Substations and factory switchrooms need a fixed, three-pole SF6 circuit breaker for indoor medium-voltage cubicles. It switches load current daily and clears short circuits. It must open at any moment, even halfway through closing, and by hand when the control supply is dead. A close command that is held must not close it twice. It must refuse to close on low gas or without control voltage. Fitters must be able to padlock its controls and lock it open with a key.

It bolts to the cubicle floor. Busbars meet it at the rear, a control conduit (M32) arrives from above, and the earth lug takes an M12 stud. Type tests follow IEC 62271-100. It is a middle-priced product: cost matters, but not before reliability.

The maker is a general switchgear works with machining, sheet metal, welding, resin and plastics shops. It buys castings, forgings, extrusions, sintered parts, springs, heat treatment, coatings and electronics from the usual suppliers.

| Item | Target or limit |
|---|---|
| Rating | 12 kV, 3150 A, 50 Hz |
| Short circuit | break 40 kA, make 100 kA peak |
| Insulation | 28 kV for one minute, 75 kV impulse |
| Air clearance, phases and earth | at least 120 mm |
| Busbars | 80 mm wide, four M12 on 40 × 40 mm; phases 275 mm apart; centres 273 and 583 mm above floor |
| Floor anchors | four M12, 660 mm across, 228 mm deep; rear pair 305 mm before the nearer busbar holes |
| Room | 850 wide, 750 deep, 750 mm high |
| Mass | at most 200 kg |
| Control supply | 110 V DC, at most 10 A |
| Ready to close again | within 15 s |
| Hand effort | 250 N to make it ready, 50 N on a button |
| Free signalling contacts | at least 10 |
| Volume | 600 a year |

---

**Where the poles and the drive go**

The busbars fix the phases at 275 mm and the terminals at 273 and 583 mm above the floor, so the poles stand upright with both terminals facing rearward. Pole heads 180 wide make the row 730 mm wide. The question is where the drive goes. Its front plate alone needs about 370 × 300 mm. Beside the poles that makes 1100 mm against the 850 allowed. Under them, 596 mm of pole plus 300 mm is about 900 against 750. So the drive sits in front, in an earthed cabinet, and the poles bolt to the cabinet's back.

I also weigh one common gas tank against three separate poles. At 2.8 bar above the air, a tank lid of 730 × 152 mm is pushed up with 31 kN. A single pole's round seal sees 3.8 kN, which four M8 screws hold; at the bursting disc's 10 bar each pulls 3.4 kN, against a proof load of about 21. Separate poles also keep a leak to one phase and can be exchanged whole. I take three cases of cast epoxy, with ribs outside for creepage. The pressure asks almost nothing of a 15 mm wall (0.28 × 60 / 15 = 1.1 MPa); insulation and casting set it. With 1800 cases a year a pressure-gelation mould is justified. The bore opens from 114 to 120 mm so that the core draws, and the threaded inserts and earthing straps are cast in.

**Breaking 40 kA without a huge spring**

A plain puffer must blow out the largest arc with spring work alone. Holding 3 bar over a cup of 4570 mm² takes 1.4 kN; over 60 mm, for three poles, that is about 250 J. Instead the moving cup compresses gas for moderate currents. A heavy arc shuts the valve plate in the cup's floor and feeds its own blast through the PTFE nozzle, while two relief valves vent the cylinder below. Now an opening spring of 108 J will do.

The main contacts part first. The arcing contacts follow after about 17 mm, and the pin leaves the nozzle's throat at 38 of the 60 mm stroke. The arcing tips are tungsten-copper. Inside the gas, the main path is silvered copper: the cups and cylinders are forged hollow and turned, the fingers cut from chromium copper so that they stay springy. The Ø60 terminal tongue, milled to 30 thick, has 1720 mm² clear of its screw holes, or 1.8 A/mm². The tightest section is the 24 main fingers: 3.5 thick, 850 mm² together, or 3.7 A/mm², and 3.9 at the groove of a garter spring. I accept that over some 50 mm because thicker fingers would be too stiff, but the heat run must confirm it.

A glass-epoxy rod joins each live contact to its earthed crank. The crank's shaft leaves the gas through two lip seals between two bearings.

**Storing the closing energy**

Closing must lift three contacts and charge the opening spring. A solenoid delivering 206 J in 50 ms draws 4.1 kW, or 37 A at 110 V, against 10 A allowed. A spring can be charged slowly, and by hand. The closing spring runs from 2.3 to 5.1 kN over 56 mm, so it stores 3.7 kN × 56 mm, or about 206 J. Both main springs are of shot-peened SiCr wire on telescopic guides.

A gear motor of 300 rpm turns an eccentric through a 27:63 gear pair, and a pawl steps a ratchet wheel with 50 divisions by one tooth a turn. From the end of the closing stroke, 188° remain: 26 turns at 2.14 a second, 12 s. By hand, the pawl's 2 kN on a 5 mm throw is 10 N m, and friction on the Ø32 eccentric adds about 5. On an 80 mm crank that is 190 N. A longer crank would ease it, but the shaft lies only 114.5 mm above the floor.

**A trip that always wins**

If the cam drove the main shaft directly, a trip during closing would have to push the charged spring back. I put a two-link toggle between them. The cam pushes the roller at its knee, and the far end hangs on a trip lever held by a half-moon shaft. Turn the half-moon and the toggle folds, wherever the cam stands. A second half-moon holds the closing pawl.

Each half-moon needs about 0.4 N m. The button's 45° cone acts 24 mm out: 17 N, plus 9 N of button spring. The coils push the same paddles. The closing paddle drives its shaft through a small pawl that lets go near the end of its travel, so a held command cannot close twice. A magnet bars this shaft without gas or voltage. A sliding bar behind the key lock holds the trip released and uncouples the closing paddle; a catch lets it move only with the breaker open.

Cam, ratchet, pawls and latches are of case-hardened 16MnCr5, ground where they touch. The cam, main and pole shafts are 42CrMo4 with milled hexagons, which need no keys. Cam, toggle and latches sit between two 5 mm plates, 62 mm apart; with the two main springs behind them they make one module that can be adjusted on the bench.

**The frame under a fault**

At 100 kA peak I take 2.9 kN sideways on each terminal of the middle pole, which pulls hard on the lower pole bolts. A 5 mm wall throughout would be stressed (10/5)² = 4 times as much as 10 mm plate. So the lowest part of the back is a 10 mm beam of S355, and the wall above stays 5 mm in S235. A stay steadies each column higher up.

At 600 cabinets a year I laser-cut, bend and weld the frame, then zinc it; press tools would not pay, except a small one for the four ribs that stiffen the feet. The front cover is bent sheet. The control panel is moulded ABS, because its button wells, guides and screw bosses then come in one piece, with 1° of draft. Two lugs between the poles lift the breaker over its centre of mass.

**Bought, and put together**

I buy bearings, seals, the gear motor, damper, auxiliary switch, counter, locks, pressure switches, bursting discs and louvre contact bands. The auxiliary switch has 16 contacts; three serve the coils and board, and twelve are wired out to terminals.

The cabinet is welded and plated first. Each pole is built from its lower terminal upward, and its fixed contact is tightened with the contacts pushed closed, so the fingers centre it. Shaft and seals go in as a cartridge; then the pole is shut, filled and leak-tested. Poles, levers, tie bar and damper go onto the cabinet. The drive module, wired on the bench, slides in from the front, is connected and timed, and the cover closes it.

**Against the brief**

- Rating: to be tested, like the next two lines, to IEC 62271-100. At an estimated 15 microohms a pole the loss is 3 × 3150² × 15 µΩ = 450 W.
- Breaking 40 kA: to be tested. Making 100 kA: to be tested. In an 8 mm beam I estimate 350 MPa under a washer, practically its yield point, and 450 if the force acts out at the busbar holes, where the beam would yield locally. At 10 mm the 450 comes down to 450 × (8/10)² = 288 MPa, against a yield point of 355; this costs 1.3 kg. It is still the weakest place in the frame. The lower pole bolts are 30 mm long: less the 4 mm washer and the beam, 16 mm engage in their blind inserts.
- 28 and 75 kV: to be tested.
- Air clearance: met, with 120 asked; 165 mm between terminal flanges, about 150 mm from the lower flange round the case's edge to the earthed bottom cover.
- Busbars and anchors: met, on the given centres.
- Conduit and earth: met; an M32 gland in the roof, an M12 stud in the rear beam.
- Room: met; 758 × 657 × 668 mm in 850 × 750 × 750, keys included.
- Mass: not shown yet; 186 kg declared with gas, against 200. This is a tally of pieces, so it must be weighed.
- Supply: met in running; the hardest stroke asks 15 × 27 / 63 = 6.4 N m of the 3 N m motor, so with both coils it draws about 4.5 + 1.1 × 6.4 / 3 = 6.9 A of the 10. The motor's starting current is to be tested.
- Ready again: 12 s of the 15 at rated voltage, but about 12 / 0.85 = 14 s at 85%; it must be timed there under load.
- Hand effort: 190 N of 250 and about 26 N of 50 by calculation; to be tested.
- Free contacts: met, 12 for the 10 asked.
- Daily switching: open; contact wear and fatigue are still to be calculated.
- Opening during closing, single closing, gas and voltage bars, padlocks and key: all provided; to be tested together. With too little gas to break a current, a relay bars the opening coil, and only the button still opens the breaker, with an arc it may not quench. A padlock on that button bars it too. Both conflict with opening at any moment; the buyer has yet to say which comes first.
- Volume: the processes suit 600 a year. Cost: not costed; parts and hours must be priced before release.

Other points stay open. After each closing the cam falls back onto a pawl, and I estimate the ratchet tooth's root close to its limit; its fatigue under that blow must be worked out, and the 10 mm wheel thickened if it falls short, before the endurance test. The closing spring may take a slight set, to be checked against the 30 J that closing has to spare. Unbolted, the breaker tips backward at about 20°, so it must be anchored before work starts; with feet 60 mm shorter it would tip at about 10°. Tilted, it stands on the ends of the feet's two tails, with 186 × 9.81 / 2 = 912 N on each. Over the last 45 mm that makes 41 N m, or 380 MPa in a bare tail of 26 × 5 mm, which would yield. So an upright rib is welded onto each tail, and a stay ties it to the foot's web; I estimate 150 MPa where the stay meets the web. A tilting trial must show that the 3 mm cabinet floor above the feet holds as well. A 12 mm test finger can't reach the charging gear: beside the shaft's end the cover's hole leaves a gap of (24 − 15) / 2 = 4.5 mm, and the gear lies 12 mm behind. The long cabinet blanks need brushing, as they don't fit a tumbler.

design.py (build123d, millimetres) builds the pieces and their assembly, and ends with product, the parts list, where each made piece names the folder of its shop programs. Its other words: bodies: what moves as one, the first standing still; joins: how the copies of a body hold; joints: a tree, each at 0 in the pose drawn; stops: copies that meet at the end of a range; loops: pins that close a linkage; couples: gears, screws, belts and cables; followers: pushed along until they touch; springs: their two ends; order: each copy with the way it comes from, and how far; show: about six seconds of the product at work; stands: false if it is held, hung or bolted down; mounted: what a wall, door or bench holds; beside: lies by the product; yearly: how many are made in a year; spec: the ratings, loads, sizes and flows of such a product; drives: what moves each axis; tools: tool points with their payload; harnesses: wires and cables with their ends, holds and runs, cut to length; fills: oil, gas, sand, potting or vacuum in a vessel, not drawn. Part 1 of 7:

FILE: design.py
"""Indoor three-pole SF6 circuit breaker, 12 kV, 3150 A, 40 kA, fixed version."""
from math import acos, asin, atan2, cos, degrees, radians, sin, sqrt, tan

from build123d import *


# ---------------------------------------------------------------- plane geometry
# A place is Vector(x, z) as seen from the front; angles run anticlockwise from +x. A layer is (front y, rear y).

O = Vector(0, 0)


def polar(radius, angle, about=O):
    return about + Vector(radius * cos(radians(angle)), radius * sin(radians(angle)))


def heading(a, b):
    return degrees(atan2(b.Y - a.Y, b.X - a.X))


def meet(a, from_a, b, from_b, side):
    """The joint of two links pivoted at a and b; side 1 is to the left of the way from a to b."""
    span = (b - a).length
    return polar(from_a, heading(a, b) + side * degrees(acos((from_a**2 + span**2 - from_b**2) / (2 * from_a * span))), a)


def corners(x, y, about=O):
    return [about + Vector(i * x, j * y) for j in (-1, 1) for i in (-1, 1)]


def circle_of(count, diameter, start=0, about=O):
    return [polar(diameter / 2, start + 360 * k / count, about) for k in range(count)]


def layer(start, thickness):
    return start, start + thickness


def thick(span):
    return span[1] - span[0]


def mid(span):
    return (span[0] + span[1]) / 2


# ---------------------------------------------------------------- sizes: fits and standard parts
RUN, PRESS, FLOAT, LEAD_IN = 0.05, 0.04, 0.2, 1  # off a running shaft, on a pressed one, end play, taper before a press seat
PEG_PRESS, SEAT_PRESS = 0.025, 0.02  # on a thin peg; off the seat of a bought bearing or dowel
END_GAP = 0.6  # a shaft ends so far inside a hub of plate, so that the end washer always clamps the hub
RING_PRESS = 0.01  # k5 in a bearing's inner ring
HEX_CORNER = 0.6  # on shafts, and in the hubs that are hardened
CLEAR = {3: 3.4, 4: 4.5, 5: 5.5, 6: 6.6, 8: 9, 10: 11, 12: 13}
HEX_HEAD = {8: (13, 5.3), 10: (16, 6.4), 12: (18, 7.5)}
CAP_HEAD = {3: (5.5, 2.5), 4: (7, 3), 5: (8.5, 4), 6: (10, 5), 8: (13, 6), 10: (16, 8)}
PAN_HEAD = {2.9: (5.5, 2.4), 3: (5.6, 2.4), 4: (8, 3.1), 6: (12, 4.6)}
NUT = {10: (16, 8.4), 12: (18, 10.8), 20: (30, 10), 22: (27, 4), 32: (36, 5)}
WASHER = {8: (8.4, 16, 1.6), 10: (10.5, 20, 2), 12: (13, 24, 2.5)}
CONICAL_WASHER = (8.4, 18, 2)  # DIN 6796, pressed flat at 14 kN
HEAVY_WASHER = (10.5, 25, 4)  # DIN 7349
END_WASHER, SMALL_END_WASHER = (8.4, 24, 2), (4.3, 12, 1)  # ISO 7093
CLINCH_NUT, CLINCH_SHANK = {4: (5.4, 7.9, 2), 6: (8.7, 11, 4)}, 0.9  # by thread: shank, body, height; the shank's length
LOCK_WASHER = (6.4, 11, 0.7, 8)  # DIN 6797 A: bore, outside, thickness, teeth
E_CLIP = {6: (5, 11, 0.7), 10: (8, 16, 1), 12: (9, 18.5, 1.1)}  # DIN 6799 by shaft: groove, outside, thickness
CIRCLIP = {16: (15.2, 20, 1), 20: (19, 23.2, 1.2)}  # DIN 471
END_TAP, STUB_TAP, PILLAR_TAP = (8, 18), (4, 12), (8, 19)  # thread and depth in the ends of shafts and pillars
PIN_HEAD = (2.5, 1.5)  # over the pin's diameter, height
CORD, GROOVE_W, GROOVE_DEEP = 3.5, 4.8, 2.8  # O-rings, squeezed 20%

# ---------------------------------------------------------------- sizes: cabinet
COVER_W, COVER_Z, COVER_T, COVER_LIP = 710, (55, 635), 2, 13
COVER_SCREWS = [Vector(x, z) for x in (-341, 341) for z in (112, 356, 500)]
SHEET_T, ROOF_T = 3, 2
SIDE_X, SIDE_LIP = 354, 28
INSIDE_X = SIDE_X - SHEET_T
FLOOR_Z = layer(60, SHEET_T)
ROOF_Z, SHOULDER_Z, SLOPE_Y = COVER_Z[1] - COVER_T, 492, (78, 167)
WALL_Y = layer(195, 5)
FLOOR_Y = (8, WALL_Y[1])
# The poles' bases bolt to a thicker beam of S355 under the rear wall. A short circuit pulls a lower bolt with 10 to 16 kN, an upper one with 2
BEAM_Y, BEAM_Z = (WALL_Y[1] - 10, WALL_Y[1]), (FLOOR_Z[1], 200)
SPOT_FACE_D = 24  # down to the wall's thickness, for the pillars, and for the upper bolts, which the pole levers pass
LIFT_LUG_X, LIFT_LUG_T, LIFT_LUG_Z = 150, 5, (360, 480)  # between the poles
LIFT_EYE, LIFT_EYE_D, LIFT_EYE_R = Vector(272, 490), 24, 24  # y and z, over the centre of mass, so that the breaker hangs level
CHANNEL_W, CHANNEL_Y, CHANNEL_Z, CHANNEL_TAB = 25, (135, 200), (72, 490), 16
SIDE_WINDOW_Z = (73, 205)  # room for the outer poles' bolts and levers
LIFT_SLOT_Y, LIFT_SLOT_Z, LIFT_SLOT_R = 171, (453, 471), (9, 13)
CHANNEL_SLOT_X, CHANNEL_SLOT_Z, CHANNEL_SLOT_W = 11, (140, 290), 5
TAB_HOLE, TAB_HOLE_D = (CHANNEL_TAB / 2, LIFT_SLOT_Y), 8
FOOT_T, FOOT_R, FOOT_WEB_X, FOOT_TOE_X, FOOT_TOP_X = 5, 7.5, 298, 355, 262
FOOT_Y, FOOT_TOP_Y, FOOT_NOSE_Z = (-5, 345), (22, 198), 54  # the webs end before the filling valves and bursting discs
FOOT_TAIL_W, FOOT_TAIL_L, FOOT_TAIL_R = 26, 45, 8
TAIL_RIB_X, TAIL_RIB_H, TAIL_RIB_LAP = 342, (30, 10), 60  # heights at the tail's root and end; how far it laps the sole. The tilted breaker stands on the tails
ANCHORS, ANCHOR_D = [Vector(330, y) for y in (27, 255)], 14  # for M12
TOW_HOLE, TOW_D = (11, 29), 11
FOOT_BOLT_X, FOOT_BOLT_Y = 278, (45, 150)
GUSSET_Y, GUSSET_T, GUSSET_W = (69, 164), 3, (50, 41)  # how far it stands out from the web, on the sole and under the floor
GUSSET_H = FLOOR_Z[0] - FOOT_T - 0.5  # the floor seats on the foot's flange alone
GUSSET_ROOT, GUSSET_SPAN, GUSSET_LEAN, GUSSET_R = 44, 68, 12, 9  # across its walls at the web, and over its flanges
GLAND_AT, GLAND_D, GLAND_H, GLAND_HOLE = (-319, 36), 41, 20, 32.3  # gland hole M32
GLAND_FLUTES, GLAND_FLUTE, GLAND_SPLIT = 8, (2, 2, 7), (1.5, 12)  # a flute's radius, depth and blend; a split's width and depth from the rim
EARTH_AT, EARTH_STUD_L = Vector(-137, 125), 45  # stud M12, midway between two poles
GAS_SWITCH_HOLE, COVER_HOLE = 34, 24  # in the rear wall; behind the charging socket and the spring's window

# ---------------------------------------------------------------- sizes: control panel
PANEL_AT, PANEL_W, PANEL_H, PANEL_T, PANEL_EDGE, DRAFT = Vector(0, 293), 414, 464, 3, 1.5, 1
PANEL_SCREWS = corners(182, 140, Vector(0, 295)) + [Vector(13, 318), Vector(-48, 104)]
GRID_X, GRID_Z, GRID_W, GRID_DEEP = (-176, -88, 0, 88, 176), (77, 196, 345, 484), 1.5, 0.4
OPEN_AT, CLOSE_AT, SOCKET_AT = Vector(-59, 311.5), Vector(-59, 251.5), Vector(141, 114.5)
BUTTONS, HASPS = (OPEN_AT, CLOSE_AT), (OPEN_AT, CLOSE_AT, SOCKET_AT)
LOCK_AT, LOCK_D, LOCK_FLATS, LOCK_BEZEL = Vector(154, 308.5), 22, 19, (34, 6)
FLAG_WINDOW, FLAG_WINDOW_D = Vector(29, 261), 20
COUNTER_AT, COUNTER_WINDOW = Vector(-15.5, 303), (22, 8)
SPRING_WINDOW, SPRING_WINDOW_SIZE, SPRING_WINDOW_ANGLE = Vector(129, 237), (14, 3), 50
HASP_BOSS, HASP_PILOT, BUTTON_PILOT = (6.5, 6), 2.3, 2.5
LOCK_L, LOCK_TAP = 16, 6.5  # the barrel behind its bezel; the thread for the cam's screw
LABEL_T = 0.2
RATING_AT, RATING_SIZE = Vector(130, 412), (81, 116)
NOTICE_AT, NOTICE_SIZE = Vector(25, 368), (45, 32)
WARNING_AT, WARNING_SIZE = Vector(41, 143.5), (51, 85)
BUTTON_D, BUTTON_FACE_Y, BUTTON_STROKE, BUTTON_STEM, BUTTON_WALL = 27, -8, 8, 7, 2
BUTTON_RIBS, BUTTON_RIB_D = circle_of(4, 26, 45), 2.4  # they guide it in its well, and keep the gate's mark off the wall
BUTTON_BOSS, ROOT_R = (5.9, 6.5), 0.6  # for the cone's screw; in the inside corners of mouldings
WELL_BORE, WELL_D, WELL_FLOOR = 29, 33, layer(5.5, 2)
POCKET_BORE, POCKET_D, POCKET_FLOOR = 10.5, 14.5, layer(9, 2)  # for the button's spring; it reaches into the cone
BUTTON_SKIRT = WELL_FLOOR[0] - BUTTON_STROKE - BUTTON_FACE_Y
CONE_D, CONE_TIP_D, CONE_L, CONE_SEAT = 26, 8, 9.5, 5.8
CONE_RECESS = (POCKET_D + 0.5, POCKET_FLOOR[1] - WELL_FLOOR[1] + FLOAT)
CONE_STEM_L = WELL_FLOOR[1] - BUTTON_FACE_Y - BUTTON_WALL - BUTTON_BOSS[1]
HASP_T, HASP_D, HASP_SCREW_X, STAPLE_X, STAPLE_W, STAPLE_HOLE_H = 1.5, 42, -27, -39, 9, 14.5
HASP_SCREWS = [p + Vector(HASP_SCREW_X, 0) for p in HASPS]
HINGE_X, HINGE_H, HINGE_L, HINGE_PIN, EAR_W = 21, 5.5, 28, (3, 40), 7
FLAP_SWINGS = (179.2, 182, 183.1)  # until each lies back on the panel or its screw
FLAP_D, FLAP_HOLE, TONGUE_L, TONGUE_W, CURL_R = 46, 30, 46, 14, 1.6
PANE_T = 1
PADLOCK, SHACKLE_WIRE, SHACKLE_R, PADLOCK_DROP, SHACKLE_SEAT = (24, 11, 24), 3.5, 7, 17, 12
KEY_T, KEY_BOW, KEY_BLADE, KEY_HOLE, KEY_RING = 2, 20, (22, 7), 7, (7, 0.6)

# ---------------------------------------------------------------- sizes: pole (x, y from its axis, z from the floor)
POLE_PITCH, POLE_Y = 275, 336
POLE_X = (-POLE_PITCH, 0, POLE_PITCH)
POLE_FRONT = WALL_Y[1] - POLE_Y
HEAD_W, HEAD_D, HEAD_Z = 180, 152, (606, 668)
BASE_Z, NECK_END, NECK_TOP = (72, 116), -15, 190
HEAD_R, BASE_R, NECK_R = 4, 12, 3
COLUMN_D, RIB_D, RIB_ROOT, RIB_TIP, RIB_PITCH = 150, 180, 9, 4, 14.7
HALF_RIB_Z = [191 - RIB_PITCH * k for k in range(5)]
RIB_Z = [490 - RIB_PITCH * k for k in range(19)] + [519.5] + [546.5 + RIB_PITCH * k for k in range(4)]
BORE_D = (114, 120)  # bottom, top
LID_W, LID_D, LID_R, LID_RING = 170, 142, 6, 124
LID_T, BOTTOM_T = 28, 12  # the gas lifts the epoxy lid by 0.05, and by 0.2 as the disc bursts; its seal is squeezed 0.7
LID_WELL, LID_CAP = (18, 12), (8, 1.5)  # diameter and depth for a screw and its washer; height and wall of the cap over it
LID_SCREWS = corners(70, 56)
INSERT = {6: (9, 14), 8: (12, 18), 10: (16, 24), 12: (20, 16)}  # cast in: outside, length
TERMINAL_Z = (273, 583)
BOSS_D, FLANGE_D, FLANGE_Y, FLANGE_RING = 116, 110, layer(100, 10), 66
FLANGE_CIRCLE, FLANGE_DOWEL = 92, (6, 18)  # two dowels keep a terminal from rolling
FLANGE_BOLTS, FLANGE_DOWELS = circle_of(4, FLANGE_CIRCLE), circle_of(2, FLANGE_CIRCLE, 45)
TERMINAL_D, TERMINAL_END, TONGUE_T, TONGUE_END = 60, 195, 30, 56
TONGUE_TIPS, TONGUE_NOTCH = (13, -16), 37  # lower and upper; the lower lets the crank pass as the interrupter is lowered in, and is notched for the stem's bush and pin
TERMINAL_BORE, TERMINAL_BORE_L = 30, 125  # at 50 Hz the core of so thick a bar carries little current
PAD_W, PAD_T, PAD_GAP, PAD_Y = 80, 12, 36, (150, 284)
PAD_HOLE, PAD_PITCH, PAD_EDGE = 13.5, 40, 20  # bar end 80
PAD_HOLES = corners(PAD_PITCH / 2, PAD_PITCH / 2, Vector(PAD_EDGE + PAD_PITCH / 2, 0))
# Four M8 screws draw each tongue onto its silvered lap. A steel plate spreads their 56 kN to 38 MPa, where the brazed stem bears 60
CONTACT_SCREWS, CONTACT_THREAD, CONTACT_TAP_L = [Vector(s * x, y) for x, y in ((17, 27), (10, 45)) for s in (-1, 1)], 8, 19
CLAMP_W, CLAMP_T, CLAMP_FRONT, CLAMP_SHIFTS = 52, 8, 17, (O, Vector(0, -15))  # the upper plate and its screws lie further forward
CARRIER_SCREWS = [p + CLAMP_SHIFTS[1] for p in CONTACT_SCREWS]
LOCATING_SLEEVE = (8.5, 11, 12)  # round two of the lower screws, they centre the cylinder; the upper ones have none, so the fixed contact floats 1.5 until it is tightened
POLE_SHAFT, GAS_PORT, GAS_SWITCH_L = Vector(-40, 131), Vector(35, 131), 40
STAY_AT, STAY_D, STAY_RIB_D, STAY_RIBS = Vector(0, 468), 48, 68, (16, 31)  # steadies the column against short-circuit forces
POLE_BOLTS = corners(70, 45, Vector(0, POLE_SHAFT.Y)) + [STAY_AT]
EARTH_LINK_AT, EARTH_LINK = POLE_BOLTS[1] + Vector(0, 4), (2, 5)  # cast in between two inserts, it earths the bottom cover through a pole bolt
EARTH_LINK_Y = (POLE_FRONT + INSERT[10][1], LID_SCREWS[1].Y - INSERT[6][0] / 2)
NECK_POCKETS = [((6, 54), (150, 182), 60), ((-8, 54), (80, 112), 55), ((61, 82), (106, 160), 95)]  # x, z and depth of the cores that even out the wall
SLEEVE_D, SLEEVE_BORE, SLEEVE_Y, SLEEVE_FLANGE, SLEEVE_RING_AT = 50, 24, (192, 306), (80, 8), 24
SLEEVE_SCREWS = circle_of(3, 66, 60)
STRAP_EYES = [(GAS_PORT, 12), (POLE_SHAFT + SLEEVE_SCREWS[0], 6), (POLE_BOLTS[2], 10)]  # places and threads of the inserts that the earth strap joins
STRAP_Y, STRAP_RIM = layer(POLE_FRONT + 8, 1), 2
POLE_BEARING, CRANK_BEARING, LIP_SEAL = (20, 27, 42, 12), (25, 30, 42, 9), (22, 35, 7)  # 6004 and 6905
SEAL_GAP, SEAL_LEAD = 5, (1, 4)  # from a bearing to its seal; rise and length of the tapers over which seals are pushed
POLE_HEX = 17
POLE_COLLAR, POLE_COLLAR_ROOM, GAS_BORE = 29, 33, 10
CRANK_R, CRANK_W, CRANK_ENDS, POLE_SWING = 47, 24, (15, 11), 80
ROD_L, ROD_W, ROD_T, ROD_PIN = 110, 26, 8, 10
CRANK_PIN_AT = polar(CRANK_R, -POLE_SWING / 2, POLE_SHAFT)
STEM_PIN_AT = Vector(0, CRANK_PIN_AT.Y + sqrt(ROD_L**2 - CRANK_PIN_AT.X**2))
STROKE = 2 * CRANK_R * sin(radians(POLE_SWING / 2))
STEM_D, STEM_THREAD, STEM_BORE, STEM_Z = 24, 20, 12, (-12, 105, 142)  # foot, shoulder and top, from its pin
STEM_VENT, STEM_VENT_D = 33, 10  # two side ports, which leave the guide bush between 13 and 23 of the opening stroke
FORK_DEPTH, CRANK_FORK = 16, 20
CUP_D, CUP_BORE, CUP_H, CUP_FLOOR = 80, 66, 110, 12
CUP_Z = STEM_PIN_AT.Y + STEM_Z[1]
CYLINDER_D, CYLINDER_BORE, CYLINDER_H, CYLINDER_FLOOR = 92, 80.6, 122, 18
CYLINDER_FOOT, CYLINDER_FOOT_R = (110, 24), 1.5  # it lengthens the lap on the lower tongue
CYLINDER_Z = TERMINAL_Z[0] + TONGUE_T / 2
BAND_Z, BAND_D, GUIDE_RING_Z, GUIDE_RING_D = (92, 110), 81.6, (113, 119), 83
VALVE_D, VALVE_NECK, VALVE_T, VALVE_LIFT, VALVE_PORT_D = 52, 30, 1, 2, 7
VALVE_CIRCLE = 41
VALVE_PORTS = circle_of(6, VALVE_CIRCLE)
REFILL_PORTS, REFILL_PORT_D = [polar(VALVE_CIRCLE / 2, a) for a in (180, 240, 270, 300, 360)], 7.5  # in the cylinder's floor, clear of the tongue
RELIEF_VALVES = [polar(32, a) for a in (210, 330)]  # under the cylinder's floor
RELIEF_PORTS = [polar(9, heading(O, p) + side, p) for p in RELIEF_VALVES for side in (-90, 90)]
RELIEF_DISC_D, RELIEF_DISC_T, RELIEF_HUB_D = 28, 2.5, 11
RELIEF_STEM_D, RELIEF_STEM_L, RELIEF_HEX, RELIEF_HEAD_H = 8, 16, 14, 4
RELIEF_THREAD, RELIEF_THREAD_L, RELIEF_NECK = 5, 8, (3.8, 1.6)
RELIEF_SPRING = dict(wire=1, outer=13.8, active_coils=4, free_length=19.5)  # 6 N: opens at 0.8 bar, fully at 1.1
BUSH_D, BUSH_BORE, BUSH_BARB = 28, STEM_D + FLOAT, (28.8, 2)  # the PTFE closes in when it is pressed and warm
FINE, RELIEF = 1.5, 3  # the pitch and relief of the contacts' threads
TULIP_D, TULIP_BORE, TULIP_H, TULIP_SLITS = 28, 22.5, 65, 6
TULIP_ROOT, TULIP_ROOT_D = 16, 2  # the slits end in drilled holes; the bite bends a finger to 210 MPa, and the arc's pinch to 260 before it is propped
TULIP_HEAD, TULIP_LIP, TULIP_TIP_R = 12, 4.5, 2.5  # from its end: the thick head that takes the arc, and the lip that bears on the pin
TULIP_HEX, TULIP_COLLAR = (32, 8), (30, 18)  # its foot: across flats and height; the shroud's thread and its top
TULIP_SPIGOT, TULIP_THREAD_L = (24, 12), 14.5  # the foot's thread for the tulip; how deep tulip and foot are tapped
TULIP_PROP_D, TULIP_PROP_Z = 22, TULIP_COLLAR[1] + TULIP_H - TULIP_HEAD - 1  # the foot ends in a tube, which props the fingers when the arc's current pinches them
SHROUD_D, SHROUD_BORE, SHROUD_H = 35, 29, 70
NOZZLE_AT, NOZZLE_D, NOZZLE_H, NOZZLE_THREAD_L, THROAT_D = 90, 70, 56, 22, 17
NOZZLE_INLET, THROAT_Z, NOZZLE_MOUTH, NOZZLE_TIP = (48, 16), (28, 34), 28, 36
STEM_NUT, CONTACT_R = (36, 10), 4  # across flats and height; round edges keep the field low
TULIP_Z = CUP_Z + CUP_FLOOR + VALVE_T + VALVE_LIFT + STEM_NUT[1]
CARRIER_TOP, CARRIER_T, CARRIER_RIM = TERMINAL_Z[1] - TONGUE_T / 2, 18, 4
VENTS, VENT_D = [polar(33, 180 + 45 * k) for k in range(5)], 14  # hot gas leaves into the head
FINGER_D, FINGER_BORE, FINGER_THREAD, FINGER_H, FINGERS = 96, 85, 88, 94, 24
SAW_D, SAW_AT = 40, Vector(54, 53)  # radius and height at which the slitting saw runs out
FINGER_SLIT, FINGER_BEAD_Z, FINGER_RAMP, TULIP_SLIT = 1.5, (4, 8), 24, 1
FINGER_NECK_D, FINGER_NECK_Z = 92, (72, 76)  # below this taper the fingers are 3.5 thick
SPANNER_Z, SPANNER_HOLE, RING_SCREW = 85, 6, 4  # for a hook spanner, and the set screw that locks the ring
# The fingers are drawn free. The closed contacts spread each by its bite: 57 N on an arcing finger; 21 N on a main finger, and 9 N more from the two garter springs
GARTER_D, GARTER_Z, BITE, ARC_BITE = 4, (7, 13), 0.4, 0.3
ARC_PIN_D, ARC_PIN_L, ARC_TIP_L, ARC_PIN_THREAD = 16, 64, 24, 12
ARC_PIN_FLATS, ARC_SPIGOT = (14, layer(ARC_PIN_L - 14, 10)), (8, 5)
BURST_AT, FILL_AT, ABSORBER_AT, ABSORBER = Vector(15, 30), Vector(-28, 28), Vector(18, -33), (34, 24, 2)
BURST_THREAD, FILL_THREAD, ABSORBER_HOLES = 24, 12, [O] + circle_of(6, 20)

# ---------------------------------------------------------------- sizes: mechanism
FRONT_PLATE_Y, REAR_PLATE_Y = layer(35, 5), layer(102, 5)
BAY_Y = (FRONT_PLATE_Y[1], REAR_PLATE_Y[0])
PLATE_T = thick(FRONT_PLATE_Y)
FRONT_PLATE = [(-118, 66), (197, 66), (197, 365), (-172, 365), (-172, 200)]
REAR_PLATE = [(-235, 66), (197, 66), (197, 365), (60, 365), (-80, 481), (-140, 481), (-300, 450), (-300, 310), (-316, 288), (-316, 215)]
PLATE_PILLARS = [Vector(x, z) for x in (-100, 182) for z in (81, 350)]
WALL_PILLARS = [Vector(-137, 81), Vector(137, 81), Vector(170, 318)]
SLING_AT, SLING_D = Vector(-5, 392), 20  # over the mechanism's centre of mass
PLATE_PILLAR_D, WALL_PILLAR_D, POST_SPIGOT = 16, 22, 14
CAM_AT, MAIN_AT = Vector(95, 245), Vector(-17, 117)
BEARING, HOUSING_D, HOUSING_FLANGE, HOUSING_LIP = (25, 32, 47, 12), 56, (62, 3), 2  # NJ 1005 C3, with the inner ring's rib toward the shaft's shoulder
SHAFT_D, COLLAR_D, SHAFT_HEX, END_HEX = BEARING[0], BEARING[1], 27, 21
SHAFT_SEAT = SHAFT_D + RING_PRESS  # the three fits of a bearing take 0.02 of its 0.035 least clearance
SHOULDER_Y = (BAY_Y[0] + HOUSING_FLANGE[1], BAY_Y[1] - HOUSING_FLANGE[1])
RATCHET_Y, LATCH_Y, CAM_Y, MAIN_LEVER_Y = layer(44, 10), layer(55, 6), layer(74, 12), layer(70, 20)
LINK_T, LINK_W, PIN_D, TRIP_SPIGOT = 4, 22, 12, 10
TRIP_LINK_Y, MAIN_LINK_Y = (69.6, 86.4), (65.4, 90.6)  # front faces of each pair
SPRING_CRANK_Y, EYE_Y, OUTPUT_Y = layer(113.8, 12), layer(134, 12), layer(146.2, 10)
DRIVE_LINK_Y, TIE_BAR_Y, POLE_LEVER_Y, SWITCH_LEVER_Y = layer(156.4, 8), layer(168, 6), layer(174.5, 10), layer(163, 3)
FLAG_Y, SPRING_FLAG_Y, PADDLE_Y, GEAR_Y = layer(6, 2), layer(10, 2), layer(16.5, 3), layer(14, 10)

# linkage from the cam to the poles
POLE_LEVER_R, DRIVE_LINK_L, OUTPUT_R, MAIN_LEVER_R, MAIN_LEVER_LEAD = 50, 252, 76, 60, 15
MAIN_LINK_L, TRIP_LINK_L, TRIP_ARM, TRIP_ARM_ANGLE, MAIN_SWING, TRIP_SWING = 88.5, 161.5, 60, 69, 50, 51
POLE_LEVER_ENDS, MAIN_LEVER_ENDS, OUTPUT_ENDS, SPRING_CRANK_ENDS, DRIVE_LINK_W = (17, 12), (24, 13), (21, 15), (20, 16), 28  # radii at the hub and at the pin
CAM_OVERRUN, BUFFER_OVERRUN = 0.15, 0.7  # of the main shaft past closed: on the cam's dwell, and until the buffer bears
POLE_LEVER_ANGLE = 90 - POLE_SWING / 2
POLE_SHAFTS = [POLE_SHAFT + Vector(x, 0) for x in POLE_X]
LEVER_PINS = [polar(POLE_LEVER_R, POLE_LEVER_ANGLE, p) for p in POLE_SHAFTS]
OUTPUT_PIN_AT = meet(MAIN_AT, OUTPUT_R, LEVER_PINS[2], DRIVE_LINK_L, 1)
OUTPUT_ANGLE = heading(MAIN_AT, OUTPUT_PIN_AT)
MAIN_PIN_AT = polar(MAIN_LEVER_R, OUTPUT_ANGLE + MAIN_LEVER_LEAD, MAIN_AT)
HALF_MOONS = [p - Vector(24, 11.5) for p in BUTTONS]
LATCH_REACH = 70
TRIP_AT, LATCH_AT = [p + Vector(LATCH_REACH, 0) for p in HALF_MOONS]
TRIP_PIN_AT = polar(TRIP_ARM, TRIP_ARM_ANGLE, TRIP_AT)
KNEE_AT = meet(MAIN_PIN_AT, MAIN_LINK_L, TRIP_PIN_AT, TRIP_LINK_L, -1)
# The cam clears the roller by 1, runs free for 9 degrees, and meets it with 45 N m against 13; from there on the spring gives at least 1.3 times what the opening spring and the weights ask.
# With friction 0.15 in the pins and 400 N of drag in each pole, the contacts close with 30 J to spare, which the cam gives back to its spring
CAM_R, CAM_BASE_R, CAM_DWELL = 70, 25.5, (5, 218)
CAM_NOSE_R, CAM_FLANK_R, CAM_NOSE_END = 30, 50, -55  # the arcs from the straight ramp to the dwell, and the way to where they meet
ROLLER_D, NEEDLE_BEARING, NEEDLE_PLAY = 28, (PIN_D, 18, 12), 0.02  # HN 1212
MOON_D, MOON_JOURNAL, MOON_UNDERCUT, MOON_SET, MOON_SWING, LATCH_RIM = 14, 10, 1, 18, 24, 70.5
MOON_CHAMFER, NOTCH_R = 0.8, 0.5
TRIP_BEARING, TRIP_BEARING_FLANGE = (MOON_JOURNAL, 13.8, 22, 6), (25, 1.5)  # F6900
TRIP_JOURNAL, CLOSING_JOURNAL = (MOON_JOURNAL, TRIP_BEARING_FLANGE[1]), (MOON_JOURNAL - RUN, FLOAT)  # diameter, and how far the shoulder stands off the plate
LATCH_DROP = MOON_D / 2 + RUN
LATCH_EDGE = Vector(12 - LATCH_REACH, -LATCH_DROP), Vector(-sqrt(LATCH_RIM**2 - LATCH_DROP**2), -LATCH_DROP)  # from the latch's pivot
LATCH_HUB_R, TRIP_EYE_R, TRIP_WINDOW, TRIP_WINDOW_D = 14, 11, polar(46, 212), 22
LATCH_BACK, LATCH_BELLY = Vector(0, 13), Vector(0, -12)  # from here a latch's back runs to its edge, and its belly to the end of its rim
PIVOT_SPACER, PIVOT_END_PLAY = (PIN_D + FLOAT, 16), 0.8  # bore and outside; the play is more than a lever's plate scatters
# In mid stroke the cam pushes the trip lever away from its half-moon. Its belly then rests on the closing pawl's rear spacer, so many degrees back, with 1.2 at the latch to reset
TRIP_RESET = 1
TRIP_REST = (LATCH_AT - TRIP_AT).rotate(Axis.Z, -TRIP_RESET)
TRIP_BELLY_WAY = heading(LATCH_BELLY, TRIP_REST) - degrees(asin(PIVOT_SPACER[1] / 2 / (TRIP_REST - LATCH_BELLY).length))
TRIP_RIM_SWEEP = TRIP_BELLY_WAY + degrees(asin(LATCH_BELLY.Y * cos(radians(TRIP_BELLY_WAY)) / LATCH_RIM)) - heading(O, LATCH_EDGE[1])
# The trip lever's back lands on a buffer, which takes the throw of a trip-free closing (13 J) within 5 degrees; the lever has room for 8
TRIP_BUFFER, TRIP_STOP_REACH = (15.5, 32, 60), 50
TRIP_BACK_WAY = heading(LATCH_BACK, LATCH_EDGE[0])
TRIP_STOP = TRIP_AT + polar(TRIP_BUFFER[1] / 2, TRIP_BACK_WAY - 90, polar(TRIP_STOP_REACH, TRIP_BACK_WAY, LATCH_BACK)).rotate(Axis.Z, -TRIP_SWING)
STUB_FLATS = 7  # two flats on a 10 mm end carry paddles, flag, lock cam and switch lever
PADDLE_EDGE, PADDLE_ARM, COIL_ARM, LOCK_ARM, ARM_R, STUB_HUB_R = 7, 27, 20, 18, 4, 10

# springs and their guides
SPRING_CRANK_R, SPRING_LINE, PAST_CENTRE, EYE_PIN, EYE_BUSH_D, OUTPUT_SEAT = 28, 135, 8, 16, 18, 18
SPRING_CRANK_T, CRANK_WELL_D, CRANK_PIN_WELL = 20, 26, (20, 2)  # it reaches to the spring's eye; the end bolt and the pin's head lie sunk in it
SPRING_CRANK_ANGLE = SPRING_LINE - PAST_CENTRE
SPRING_PIN_AT = polar(SPRING_CRANK_R, SPRING_CRANK_ANGLE, CAM_AT)
SPRING_POSTS = [Vector(-123, 463), Vector(-298, 270)]  # closing, opening
SPRING_PINS = [SPRING_PIN_AT, OUTPUT_PIN_AT]
ROD_SEAT, SLEEVE_SEAT, SEAT_D, SEAT_T, SEAT_COLLAR, EYE_D, GUIDE_D = 58, 22, 52, 5, (38, 4), 32, 16
GUIDE_ROD_L, GUIDE_SLEEVE_L, GUIDE_BORE_L, GUIDE_VENT, ROD_SPIGOT_L = 165, 130, 122, 4, 12.5
SPRING_L = [(a - b).length - ROD_SEAT - SLEEVE_SEAT for a, b in zip(SPRING_POSTS, SPRING_PINS)]
BLOCKING_D, BLOCKING_AT, BLOCKING_PORT_D = 4, 104, 8  # a fitter's pin through the rear plate, sleeve and rod holds either spring at its longest while the mechanism is off the wall
BLOCKING_HOLES = [ROD_SEAT + round(length) - BLOCKING_AT for length in (SPRING_L[0] + 2 * SPRING_CRANK_R - 0.5, SPRING_L[1])]
BLOCKING_PORTS = [polar(SLEEVE_SEAT + BLOCKING_AT, heading(a, b), a) for a, b in zip(SPRING_POSTS, (CAM_AT, OUTPUT_PIN_AT))]
BUFFER = (15.5, 30, 40)  # bore, outside, length; on the opening spring's rod, it catches the contacts within 3 as they overrun in closing; they have room for 6.5
# Both main springs are of oil-tempered SiCr wire, shot-peened and preset, and work at 0.45 of the wire's strength (EN 13906 allows 0.56)
CLOSING_SPRING = dict(wire=9.5, outer=56.5, active_coils=15.5, free_length=300)  # 5.1 kN charged, 2.3 kN discharged, 206 J: the contacts touch after 40 ms, at 2 m/s
OPENING_SPRING = dict(wire=7.5, outer=50, active_coils=13, free_length=268)  # 0.75 kN open, 2.7 kN closed, 108 J: they part after 25 ms, at 2 m/s
BUTTON_SPRING = dict(wire=0.7, outer=9.5, active_coils=5, free_length=20)
RETURN_SPRING = dict(wire=0.8, outer=7, active_coils=32, free_length=38)  # 5 N as fitted
LATCH_SPRING = dict(wire=1, outer=8, active_coils=22, free_length=35)  # 17 N as fitted
RESET_SPRING, RESET_SPAN = dict(wire=1.2, outer=10, active_coils=44, free_length=68), 88  # 17 N as fitted, 33 N tripped
RETURN_SPAN, LUG_R, LUG_HOLE, PEG_D, PEG_L, PEG_SPIGOT = 43, 4, 3, 6, 21, 5
PEG_GROOVE, PEG_GROOVES = (4, 1.6), (10, 18)  # diameter and width; their heights over the plate
ANCHOR_PIN_L, ANCHOR_NECK, ANCHOR_HEAD = 12, (2, 1.2), 1.2  # DIN 1469 C

# charging drive
# The cam shaft overruns at each closing and falls back onto a pawl, so the teeth are short and full
TEETH, RATCHET_R, TOOTH_FACE, TOOTH_LAND, GULLET_R, MISSING_TEETH = 50, (51.5, 60), 69, 2.8, 1.6, (22, 23)
IDLE_R, PAWL_TIP_R = 57.4, 57.4  # from the wheel's middle: the rim where teeth are missing, and a pawl's tip when it is home
CAM_HOLES, RATCHET_HOLES, CLAMP_HOLE = [polar(40, a) for a in (15, 105, 195)], circle_of(3, 64, 90), 9  # they screw the blanks to the mill's fixture
STOP_PIN_AT, STOP_PIN_D, STOP_SPIGOT, NOSE_R, NOSE_FLAT, NOSE_ANGLE = polar(45, 270, CAM_AT), 12, 10, 5, 0.2, 182
NOSE_AT = polar(STOP_PIN_D / 2 + NOSE_R + RUN, NOSE_ANGLE, STOP_PIN_AT) - LATCH_AT
ELBOW_AT, ELBOW_R, WRIST_AT, WRIST_R = Vector(58, -52), 10, NOSE_AT + Vector(-5, -15), 8  # the closing pawl reaches round the stop pin's way
DRIVE_PAWL_R, HOLDING_PAWL_R = (24, 10), (12, 9)  # hub, finger's root
DRIVE_TIP = 228  # in mid stroke; it sweeps 10 degrees, and a tooth is 7.2
HOLD_AT, HOLD_TIP, HOLD_LIFT = Vector(69, 328), 66, 2.65  # it drops in 1.2 degrees before the stroke ends, and lies on a tooth's back once the spring is charged
CHARGE_D, CHARGE_Y, CROSS_PIN = 15, (-2, 109), 4
CLAW_PIN, CLAW_PIN_Y = (5, 22), 6  # the hand crank's claws drive it
ECCENTRIC_D, THROW, THROW_ANGLE, ECCENTRIC_HUB = 32, 5, 43, (34.5, 10)
ECCENTRIC_AT = polar(THROW, THROW_ANGLE, SOCKET_AT)
CHARGE_BUSH_D, CHARGE_BUSH_FLANGE = 20, (46, RATCHET_Y[0] - FLOAT - BAY_Y[0])
MODULE, PINION_TEETH, GEAR_TEETH, BACKLASH, HUB_D, HUB_FILLET = 1.5, 27, 63, 0.12, 28, 1
HUB_L = FRONT_PLATE_Y[0] - FLOAT - GEAR_Y[1]
MOTOR_ANGLE = 186
MOTOR_AT = polar(MODULE * (PINION_TEETH + GEAR_TEETH) / 2, MOTOR_ANGLE, SOCKET_AT)
MOTOR_D, MOTOR_CAN, MOTOR_L, MOTOR_SHAFT, MOTOR_PILOT = 60, 52, 135, 10, 32
MOTOR_SCREWS = circle_of(4, 48)
MOTOR_HOLE, MOTOR_FLANGE, MOTOR_FLANGE_SCREWS = 61, (82, 3), circle_of(3, 72, 60)  # with the charging gear off, the motor draws out to the front on its flange

# closing interlock: it hooks the closing paddle unless the breaker is open
INTERLOCK_AT, INTERLOCK_R, INTERLOCK_SWING, HOOK_H, HOOK_GAP = Vector(10, 226), 5, 4, 14, 0.5
INTERLOCK_KNEE = Vector(8, 146)
CATCH_L, CATCH_W = 56, 8  # its other arm then drops 3 before the lock bar's toe, so that the key turns only with the breaker open

# anti-pumping: the closing paddle is loose on its half-moon, and turns it through a pawl and a dog. The latch is free at 12 degrees; at 18 a peg has tripped the pawl.
# The half-moon falls back, and the pawl rides on the dog's rim until the command ends
DOG_Y, DOG_HUB_R, DOG_LEG = layer(20, 3), 9, (7, 46)
DOG_R, DOG_STEP, DOG_LAND, DOG_ROOT_R = (18, 20.5), -48, 10, 0.6  # land and rim; where the step between them lies, and the land's angle
PUMP_PIVOT, PUMP_HUB_R, PUMP_KNEE, PUMP_KNEE_R, PUMP_TIP_R, PUMP_PLAY = Vector(26, -2), 6, polar(22.5, -31), 2.5, 0.8, 0.35  # places from the half-moon
PUMP_AT, PUMP_PEG, PUMP_PEG_HEAD = HALF_MOONS[1] + PUMP_PIVOT, HALF_MOONS[1] + Vector(41.5, -7), 13
DOG_STOP = HALF_MOONS[1] + Vector((DOG_LEG[0] + PEG_D) / 2, -44)
PADDLE_BUSH_D, PADDLE_BUSH_Y = 13, layer(9, 10.8)

# the hand crank is a loose tool, and lies on the floor beside the breaker; charging takes 190 N at its grip in the hardest stroke
HAND_CRANK_AT, HAND_CRANK_R, HAND_CRANK_D, HAND_CRANK_T = Vector(-480, 450), 80, 22, 8
HAND_SOCKET_L, HAND_SOCKET_SPIGOT, HAND_SOCKET_PILOT = 70, (10, 6), (15.5, 16)
CLAW_GAP, CLAW_RAMP, CLAW_RUN = 6, 45, 10  # width and depth of a notch; its ramp throws the crank off if the motor starts
GRIP_L, GRIP_SPINDLE, GRIP_COLLAR = 70, 8, (13, 4)

# return springs: the lever's pivot, its lug from there, the way of the pull, and the spring's y beside the lever
PADDLE_LUG, TRIP_LUG, LATCH_LUG, DRIVE_LUG, HOLD_LUG = polar(17, 160), polar(26, 115), polar(28, 90), polar(30, 90), polar(18, 90)
INTERLOCK_LUG, DOG_LUG, PUMP_LUG = Vector(-10, -36), polar(13, 205), polar(18, 45)
PADDLE_SPRING_Y, PAWL_SPRING_Y = FRONT_PLATE_Y[0] - PEG_GROOVES[0], BAY_Y[0] + PEG_GROOVES[1]
RETURNS = {"trip shaft": (HALF_MOONS[0], PADDLE_LUG, 215, PADDLE_SPRING_Y), "closing paddle": (HALF_MOONS[1], PADDLE_LUG, 215, PADDLE_SPRING_Y),
           "closing pawl": (LATCH_AT, LATCH_LUG, 180, BAY_Y[0] + PEG_GROOVES[0]), "drive pawl": (ECCENTRIC_AT, DRIVE_LUG, 10, PAWL_SPRING_Y),
           "holding pawl": (HOLD_AT, HOLD_LUG, 0, PAWL_SPRING_Y), "trip lever": (TRIP_AT, TRIP_LUG, 184, BAY_Y[1] - PEG_GROOVES[0]),
           "closing interlock": (INTERLOCK_AT, INTERLOCK_LUG, 180, PADDLE_SPRING_Y), "close shaft": (HALF_MOONS[1], DOG_LUG, 240, PADDLE_SPRING_Y),
           "anti-pumping pawl": (PUMP_AT, PUMP_LUG, 0, PADDLE_SPRING_Y)}
RETURN_KINDS = {"Return": (RETURN_SPRING, RETURN_SPAN), "Latch": (LATCH_SPRING, RETURN_SPAN), "Reset": (RESET_SPRING, RESET_SPAN)}
RETURN_KIND = {**dict.fromkeys(RETURNS, "Return"), "closing pawl": "Latch", "drive pawl": "Latch", "trip lever": "Reset"}
PEGS = [polar(RETURN_KINDS[RETURN_KIND[name]][1], way, pivot + lug) for name, (pivot, lug, way, _) in RETURNS.items()]
LATCH_RESET = 1  # the unloaded closing pawl falls back so many degrees further, 1.2 clear of its half-moon
LATCH_STOP = LATCH_AT + Vector(-LUG_R - PEG_D / 2, 18).rotate(Axis.Z, LATCH_RESET)
INTERLOCK_PEGS = [*PEGS[6:], DOG_STOP]

# indicators, lock and electrics
FLAG_ANGLE = heading(MAIN_AT, FLAG_WINDOW) + 5
FLAG_AT, FLAG_PIN_R, FLAG_PIN, FLAG_SWING = polar(35, FLAG_ANGLE, MAIN_AT), 8, (4, 36), 14
FLAG_PIN_AT = polar(FLAG_PIN_R, FLAG_ANGLE - MAIN_SWING / 2, MAIN_AT)
FLAG_DISCS = [polar((FLAG_WINDOW - FLAG_AT).length, heading(FLAG_AT, FLAG_WINDOW) + a, FLAG_AT) for a in (0, FLAG_SWING)]
DISC_D, DISC_H, DISC_WALL, POST_D, POST_PIN = 26, 4, 2, 10, 6
LOBE_R = 14
LOCK_CAM_D, LOCK_THROW = 30, 6
LOCK_BAR_AT = HALF_MOONS[0] + Vector(ARM_R, -LOCK_ARM)
LOCK_BAR_W, LOCK_BAR_NOSE, LOCK_BAR_LEG = 14, (80, 86), 10
LOCK_FINGER_X, LOCK_FINGER_L = layer(39.5, 8), 41.5  # it lifts the anti-pumping pawl 11 degrees, where 8.5 clear the dog
LOCK_POSTS = [Vector(x, LOCK_BAR_AT.Y) for x in (20, 120)]
YOKE_L, YOKE_W, YOKE_T, YOKE_EAR, COIL_AXIS = 50, 30, 2.5, 5.5, FRONT_PLATE_Y[0] - mid(PADDLE_Y)
COIL_STROKE, PUSH_ROD_D, PUSH_ROD_OUT, PUSH_ROD_SEAT = 7, 6, 25, (5, 10)
TUBE_D, TUBE_BORE, CORE_L, CORE_HEAD = 15, 14, 17.5, (22, 2)
POLE_TIP_D, POLE_ANGLE, POLE_SINK = 8, 60, 4.5  # a slender cone pulls hardest across the open gap
POLE_SLOPE = tan(radians(POLE_ANGLE / 2))
PLUNGER_D, PLUNGER_HEAD, PLUNGER_SPRING_L = TUBE_BORE - 2 * RUN, (18, 2), 14
PLUNGER_FACE = YOKE_L / 2 - CORE_L + POLE_SINK - COIL_STROKE
PLUNGER_SPRING = dict(wire=0.8, outer=17.5, active_coils=3, free_length=22)
BOBBIN_D, BOBBIN_FLANGE, BOBBIN_R, WINDING_D, WINDING_L = 17, (28, 1.5), 0.6, 27, 36
WRAP_T, LEAD_GAP, LEAD_SPREAD = 0.5, 5, 12  # glass cloth binds the leads and their joints down; they leave it beside the flange, so many degrees to each side
# 250 W for the 60 ms until the auxiliary switch breaks, or the 0.15 s until the board does. Across the open gap: 47 N; 39 N at 85% of the voltage, where closing takes 29; 30 N at 70%, where tripping takes 20
WINDING = dict(turns=1800, wire=0.236)
COILS = [p + Vector(-ARM_R - PUSH_ROD_OUT - YOKE_L / 2, COIL_ARM) for p in HALF_MOONS]
COIL_SCREWS = [Vector(-13, 20), Vector(13, -20)]
# locking magnet: without control voltage or gas, its plunger's head stands in the way of the closing dog's leg
BOLT_GAP, MAGNET_STROKE, MAGNET_ROD_OUT = 0.3, 3, 8
MAGNET_SET = COIL_STROKE - MAGNET_STROKE  # its plunger rests so much deeper than a release's
BOLT_OFFSET = DOG_LEG[0] / 2 + BOLT_GAP + sqrt((PLUNGER_HEAD[0] / 2)**2 - (DOG_Y[0] - mid(PADDLE_Y))**2)
MAGNET_AT = HALF_MOONS[1] - Vector(BOLT_OFFSET, DOG_LEG[1] + PLUNGER_SPRING_L - MAGNET_SET + YOKE_L / 2)
MAGNET_WINDING = dict(turns=14000, wire=0.08)  # 3.6 W without end. Across the open gap: 3.1 N; 1.5 N warm and at 85% of the voltage, where it takes 1.2
MAGNET_SPRING = dict(wire=0.7, outer=16.5, active_coils=3, free_length=18.5)  # 1.8 N, three times the plunger's weight
SOLENOIDS = {"opening coil": (COILS[0], 0, 0), "closing coil": (COILS[1], 0, 0), "locking magnet": (MAGNET_AT, -90, MAGNET_SET)}  # place, way of the pull, set
SOLENOID_SCREWS = [at + p.rotate(Axis.Z, angle) for at, angle, _ in SOLENOIDS.values() for p in COIL_SCREWS]
COUNTER_SIZE, COUNTER_Y, COUNTER_ARM = (33, 20), (2, 28), 27
DRUMS, DRUM_D, DRUM_PITCH = 5, 14, 4.2
COUNTER_SCREWS = [Vector(x, 17) for x in (-10, 10)]
COUNTER_PIVOT = Vector(FLAG_DISCS[1].X - DISC_D / 2 - 2.5, 288)
LIMIT_SIZE, LIMIT_STROKE, LIMIT_OUT = (20, 32, 29), (-1, 1.5), 4
LIMIT_DROP, TIP_R = 7, 2.5  # the lobe's flank trips the switch 4 degrees past the spring's dead centre

LIMIT_TIP = SPRING_WINDOW + Vector(sqrt((LOBE_R + TIP_R)**2 - (LIMIT_DROP - PUSH_ROD_D / 2 + TIP_R)**2) - TIP_R, -LIMIT_DROP)
LIMIT_AT = LIMIT_TIP + Vector(LIMIT_OUT + LIMIT_SIZE[0] / 2, 0)
LIMIT_SCREWS = [Vector(0, z) for z in (-11, 11)]
AUX_AT, AUX_SIZE, AUX_FOOT, DECK_PITCH, SEAM = Vector(-200, 137), (48, 48, 84), (76, 24, 3), 9, 0.3
AUX_SCREWS = [Vector(x, 0) for x in (-31, 31)]
AUX_DECKS, AUX_CLAMPS = [12 + DECK_PITCH * k for k in range(8)], (-12, -4, 4, 12)  # each deck: a make contact on the left, a break contact on the right
AUX_PIN_AT = Vector(AUX_AT.X + POLE_LEVER_R * cos(radians(POLE_LEVER_ANGLE)), LEVER_PINS[0].Y)
DAMPER_AT, DAMPER_D, DAMPER_L, DAMPER_STROKE, DAMPER_CAP = Vector(160, 222), 20, 95, 12, 5  # it takes 50 J at each opening
# The horn slides 7.5 across the damper's axis in its stroke. A greased bronze striker, guided in the stop collar, takes that drag of 625 N, so that the rod is only pushed
STRIKER_D, STRIKER_L, STRIKER_RIM, STRIKER_GUIDE, STRIKER_VENT = 16, 35, (18, 2.5), 20, (3, 36)
DAMPER_BLOCK_AT, DAMPER_BLOCK, DAMPER_H = DAMPER_AT + Vector(70, 0), (25, 68, 40), WALL_Y[0] - mid(TIE_BAR_Y)
DAMPER_SCREWS = [Vector(0, z) for z in (22, 42)]
DAMPER_EDGE, DAMPER_DOWEL = 16, (8, 14)  # the dowel passes the blow to the wall
STOP_HEX, STOP_L = 27, (DAMPER_BLOCK_AT - DAMPER_AT).X - DAMPER_BLOCK[0] / 2  # the collar on which the open breaker rests, which spares the damper
STOP_THREAD_L = 19
TIE_BAR_W, HORN_FOOT, HORN_TOP = 30, 50, 16
RAIL_AT, RAIL_L, RAIL = Vector(-170, 425), 250, (35, 27, 7.5, 1)  # DIN rail: over the lips, trough, depth, sheet
RAIL_SCREWS = [Vector(x, 0) for x in (-117, 117)]
TERMINALS, TERMINAL_PITCH, EARTH_TERMINAL_W, END_CLAMP_W = 36, 5.2, 6.2, 9
STRIP_L, STRIP_HALF, STRIP_H, STRIP_ENTRY = TERMINALS * TERMINAL_PITCH, 22, 38, 15
EARTH_TERMINAL_AT = RAIL_AT - Vector((STRIP_L + EARTH_TERMINAL_W) / 2, 0)
END_CLAMPS = [EARTH_TERMINAL_AT - Vector((EARTH_TERMINAL_W + END_CLAMP_W) / 2, 0), RAIL_AT + Vector((STRIP_L + END_CLAMP_W) / 2, 0)]
BOARD_AT, BOARD, STANDOFF_H, BOARD_HOLE = Vector(-233, 285), (100, 100, 1.6), 10, 3.2
BOARD_SCREWS = [Vector(x, y) for y in (-45, 0, 45) for x in (-45, 45)]
# to the strip, auxiliary switch, releases, pressure switches and locking magnet
SOCKETS = {"J1": Vector(-7, 40), "J2": Vector(14, -40), "J3": Vector(34, 12), "J4": Vector(-26, -40), "J5": Vector(31, -29)}
SOCKET_NETS = {"J1": ["CLOSE", "OPEN", "L-", "L+", "LOCKOUT", "LOCKOUT_ON", "ALARM_OK", "ALARM", "ALARM_LOW"],
               "J2": ["OPEN_AUX", "OPEN_COIL", "CLOSE", "CLOSE_COIL", "CLOSE", "PUMP"], "J3": ["CLOSE_COIL", "CLOSE_BACK", "OPEN_COIL", "L-"],
               "J4": ["GAS_FULL", "GAS_FEED", "GAS_FEED", "GAS_OK"], "J5": ["MAGNET", "L-"]}
CONTROL_VOLTS, COIL_OHMS, MAGNET_OHMS = 110, 49, 3370
COIL_AMPS, MOTOR_AMPS, RELAY_AMPS, MAGNET_AMPS = 2.25, 1.1, 0.02, 0.033
TAB, TAB_PITCH = (0.8, 6.3, 8), 9  # flat tabs, DIN 46244

# holds of the wiring: a tie mount's place, and the way that the wires pass it
MOUNT, SADDLE, MOUNT_SCREW = (18, 10, 3), (10, 5.5), -9
FRONT_TIES = [(Vector(x, 353), 0) for x in (-5, 70, 145)] + [(Vector(186, z), -90) for z in (305, 225)]
BAY_TIES = [(Vector(-155, 315), -90), (Vector(-155, 270), -90), (Vector(-264, 160), -90), (Vector(-293, 368), 180)]
BACK_TIES = [(Vector(183, z), -90) for z in (220, 135)]
FLOOR_TIES = [(Vector(-256, 85), 90)] + [(Vector(x, 128), 0) for x in (-190, -85, -5, 105, 190, 270)]
COIL_TIES = [(Vector(-140, 186), -30), (Vector(-168, 292), 180)]
GROMMET_AT, GROMMET_BORE, GROMMET_HOLE, GROMMET_BARB, GROMMET_LIP = Vector(183, 264), 8, 12, 0.5, (14.5, 2)
BOND_AT = Vector(-313, 425)  # the control cable's earth, on the rear wall


# ---------------------------------------------------------------- sketch and feature helpers
UP = (Align.CENTER, Align.CENTER, Align.MIN)
DOWN = (Align.CENTER, Align.CENTER, Align.MAX)


def holes(places, diameter):
    with Locations(*places):
        Circle(diameter / 2, mode=Mode.SUBTRACT)


def outline(points, mode=Mode.ADD):
    """A polygon through the points, either way round."""
    points = [Vector(*p) for p in points]
    area = sum(a.X * b.Y - a.Y * b.X for a, b in zip(points, points[1:] + points[:1]))
    Polygon(*(points if area > 0 else points[::-1]), align=None, mode=mode)


def patch(x, y, radius=0, mode=Mode.ADD):
    """A rectangle over two spans."""
    with Locations((mid(x), mid(y))):
        if radius:
            RectangleRounded(abs(thick(x)), abs(thick(y)), radius, mode=mode)
        else:
            Rectangle(abs(thick(x)), abs(thick(y)), mode=mode)


def arm(a, radius_a, b, radius_b, mode=Mode.ADD):
    """Two round ends and the tangents between them."""
    way, spread = heading(a, b), degrees(acos((radius_a - radius_b) / (b - a).length))
    left_a, right_a, left_b, right_b = [polar(r, way + s * spread, p) for p, r in ((a, radius_a), (b, radius_b)) for s in (1, -1)]
    add(Face(Wire([Edge.make_three_point_arc(left_a, polar(radius_a, way + 180, a), right_a), Edge.make_line(right_a, right_b),
                   Edge.make_three_point_arc(right_b, polar(radius_b, way, b), left_b), Edge.make_line(left_b, left_a)])), mode=mode)


def sector(radius, start, end, apex=O, mode=Mode.ADD):
    first, last = polar(radius, start), polar(radius, end)
    add(Face(Wire([Edge.make_line(apex, first), Edge.make_three_point_arc(first, polar(radius, (start + end) / 2), last), Edge.make_line(last, apex)])), mode=mode)


def hexagon(across_flats, angle=0, mode=Mode.ADD):
    RegularPolygon(across_flats / 2, 6, major_radius=False, rotation=angle, mode=mode)


def eased_hexagon(across_flats, radius, angle=0):
    with BuildSketch() as section:
        hexagon(across_flats, angle)
        fillet(section.vertices(), radius)
    return section.sketch


def stub_hole(angle=0):
    """The hole for a shaft end with two flats."""
    with BuildSketch() as hole:
        Circle(MOON_JOURNAL / 2 + RUN)
        Rectangle(2 * MOON_JOURNAL, STUB_FLATS + 2 * RUN, rotation=angle, mode=Mode.INTERSECT)
    return hole.sketch


def half_section(points):
    """A closed (radius, z) outline to revolve."""
    with BuildSketch(Plane.XZ) as section:
        outline(points)
    return section.sketch


def stepped(start, steps, bore=0, edge=0.5):
    """Half section of a shaft from z = start through steps of (diameter, up to z), with chamfered ends and a lead-in to each press seat."""
    points, z = [], start
    for k, (diameter, end) in enumerate(steps):
        before, behind = [LEAD_IN * (0 <= j < len(steps) and 0 < diameter - steps[j][0] < FLOAT) for j in (k - 1, k + 1)]
        points += [(diameter / 2, z + before), (diameter / 2, end - behind)]
        z = end
    (r0, z0), (r1, z1) = points[0], points[-1]
    if edge:
        points = [(r0 - edge, z0), (r0, z0 + edge), *points[1:-1], (r1, z1 - edge), (r1 - edge, z1)]
    return half_section([(bore / 2, z0), *points, (bore / 2, z1)])


def grooved(diameter, at, clip, tail=2):
    """The steps of a pin that ends in a clip's groove at z = at."""
    return [(diameter, at), (clip[0], at + clip[2] + RUN), (diameter, at + clip[2] + tail)]
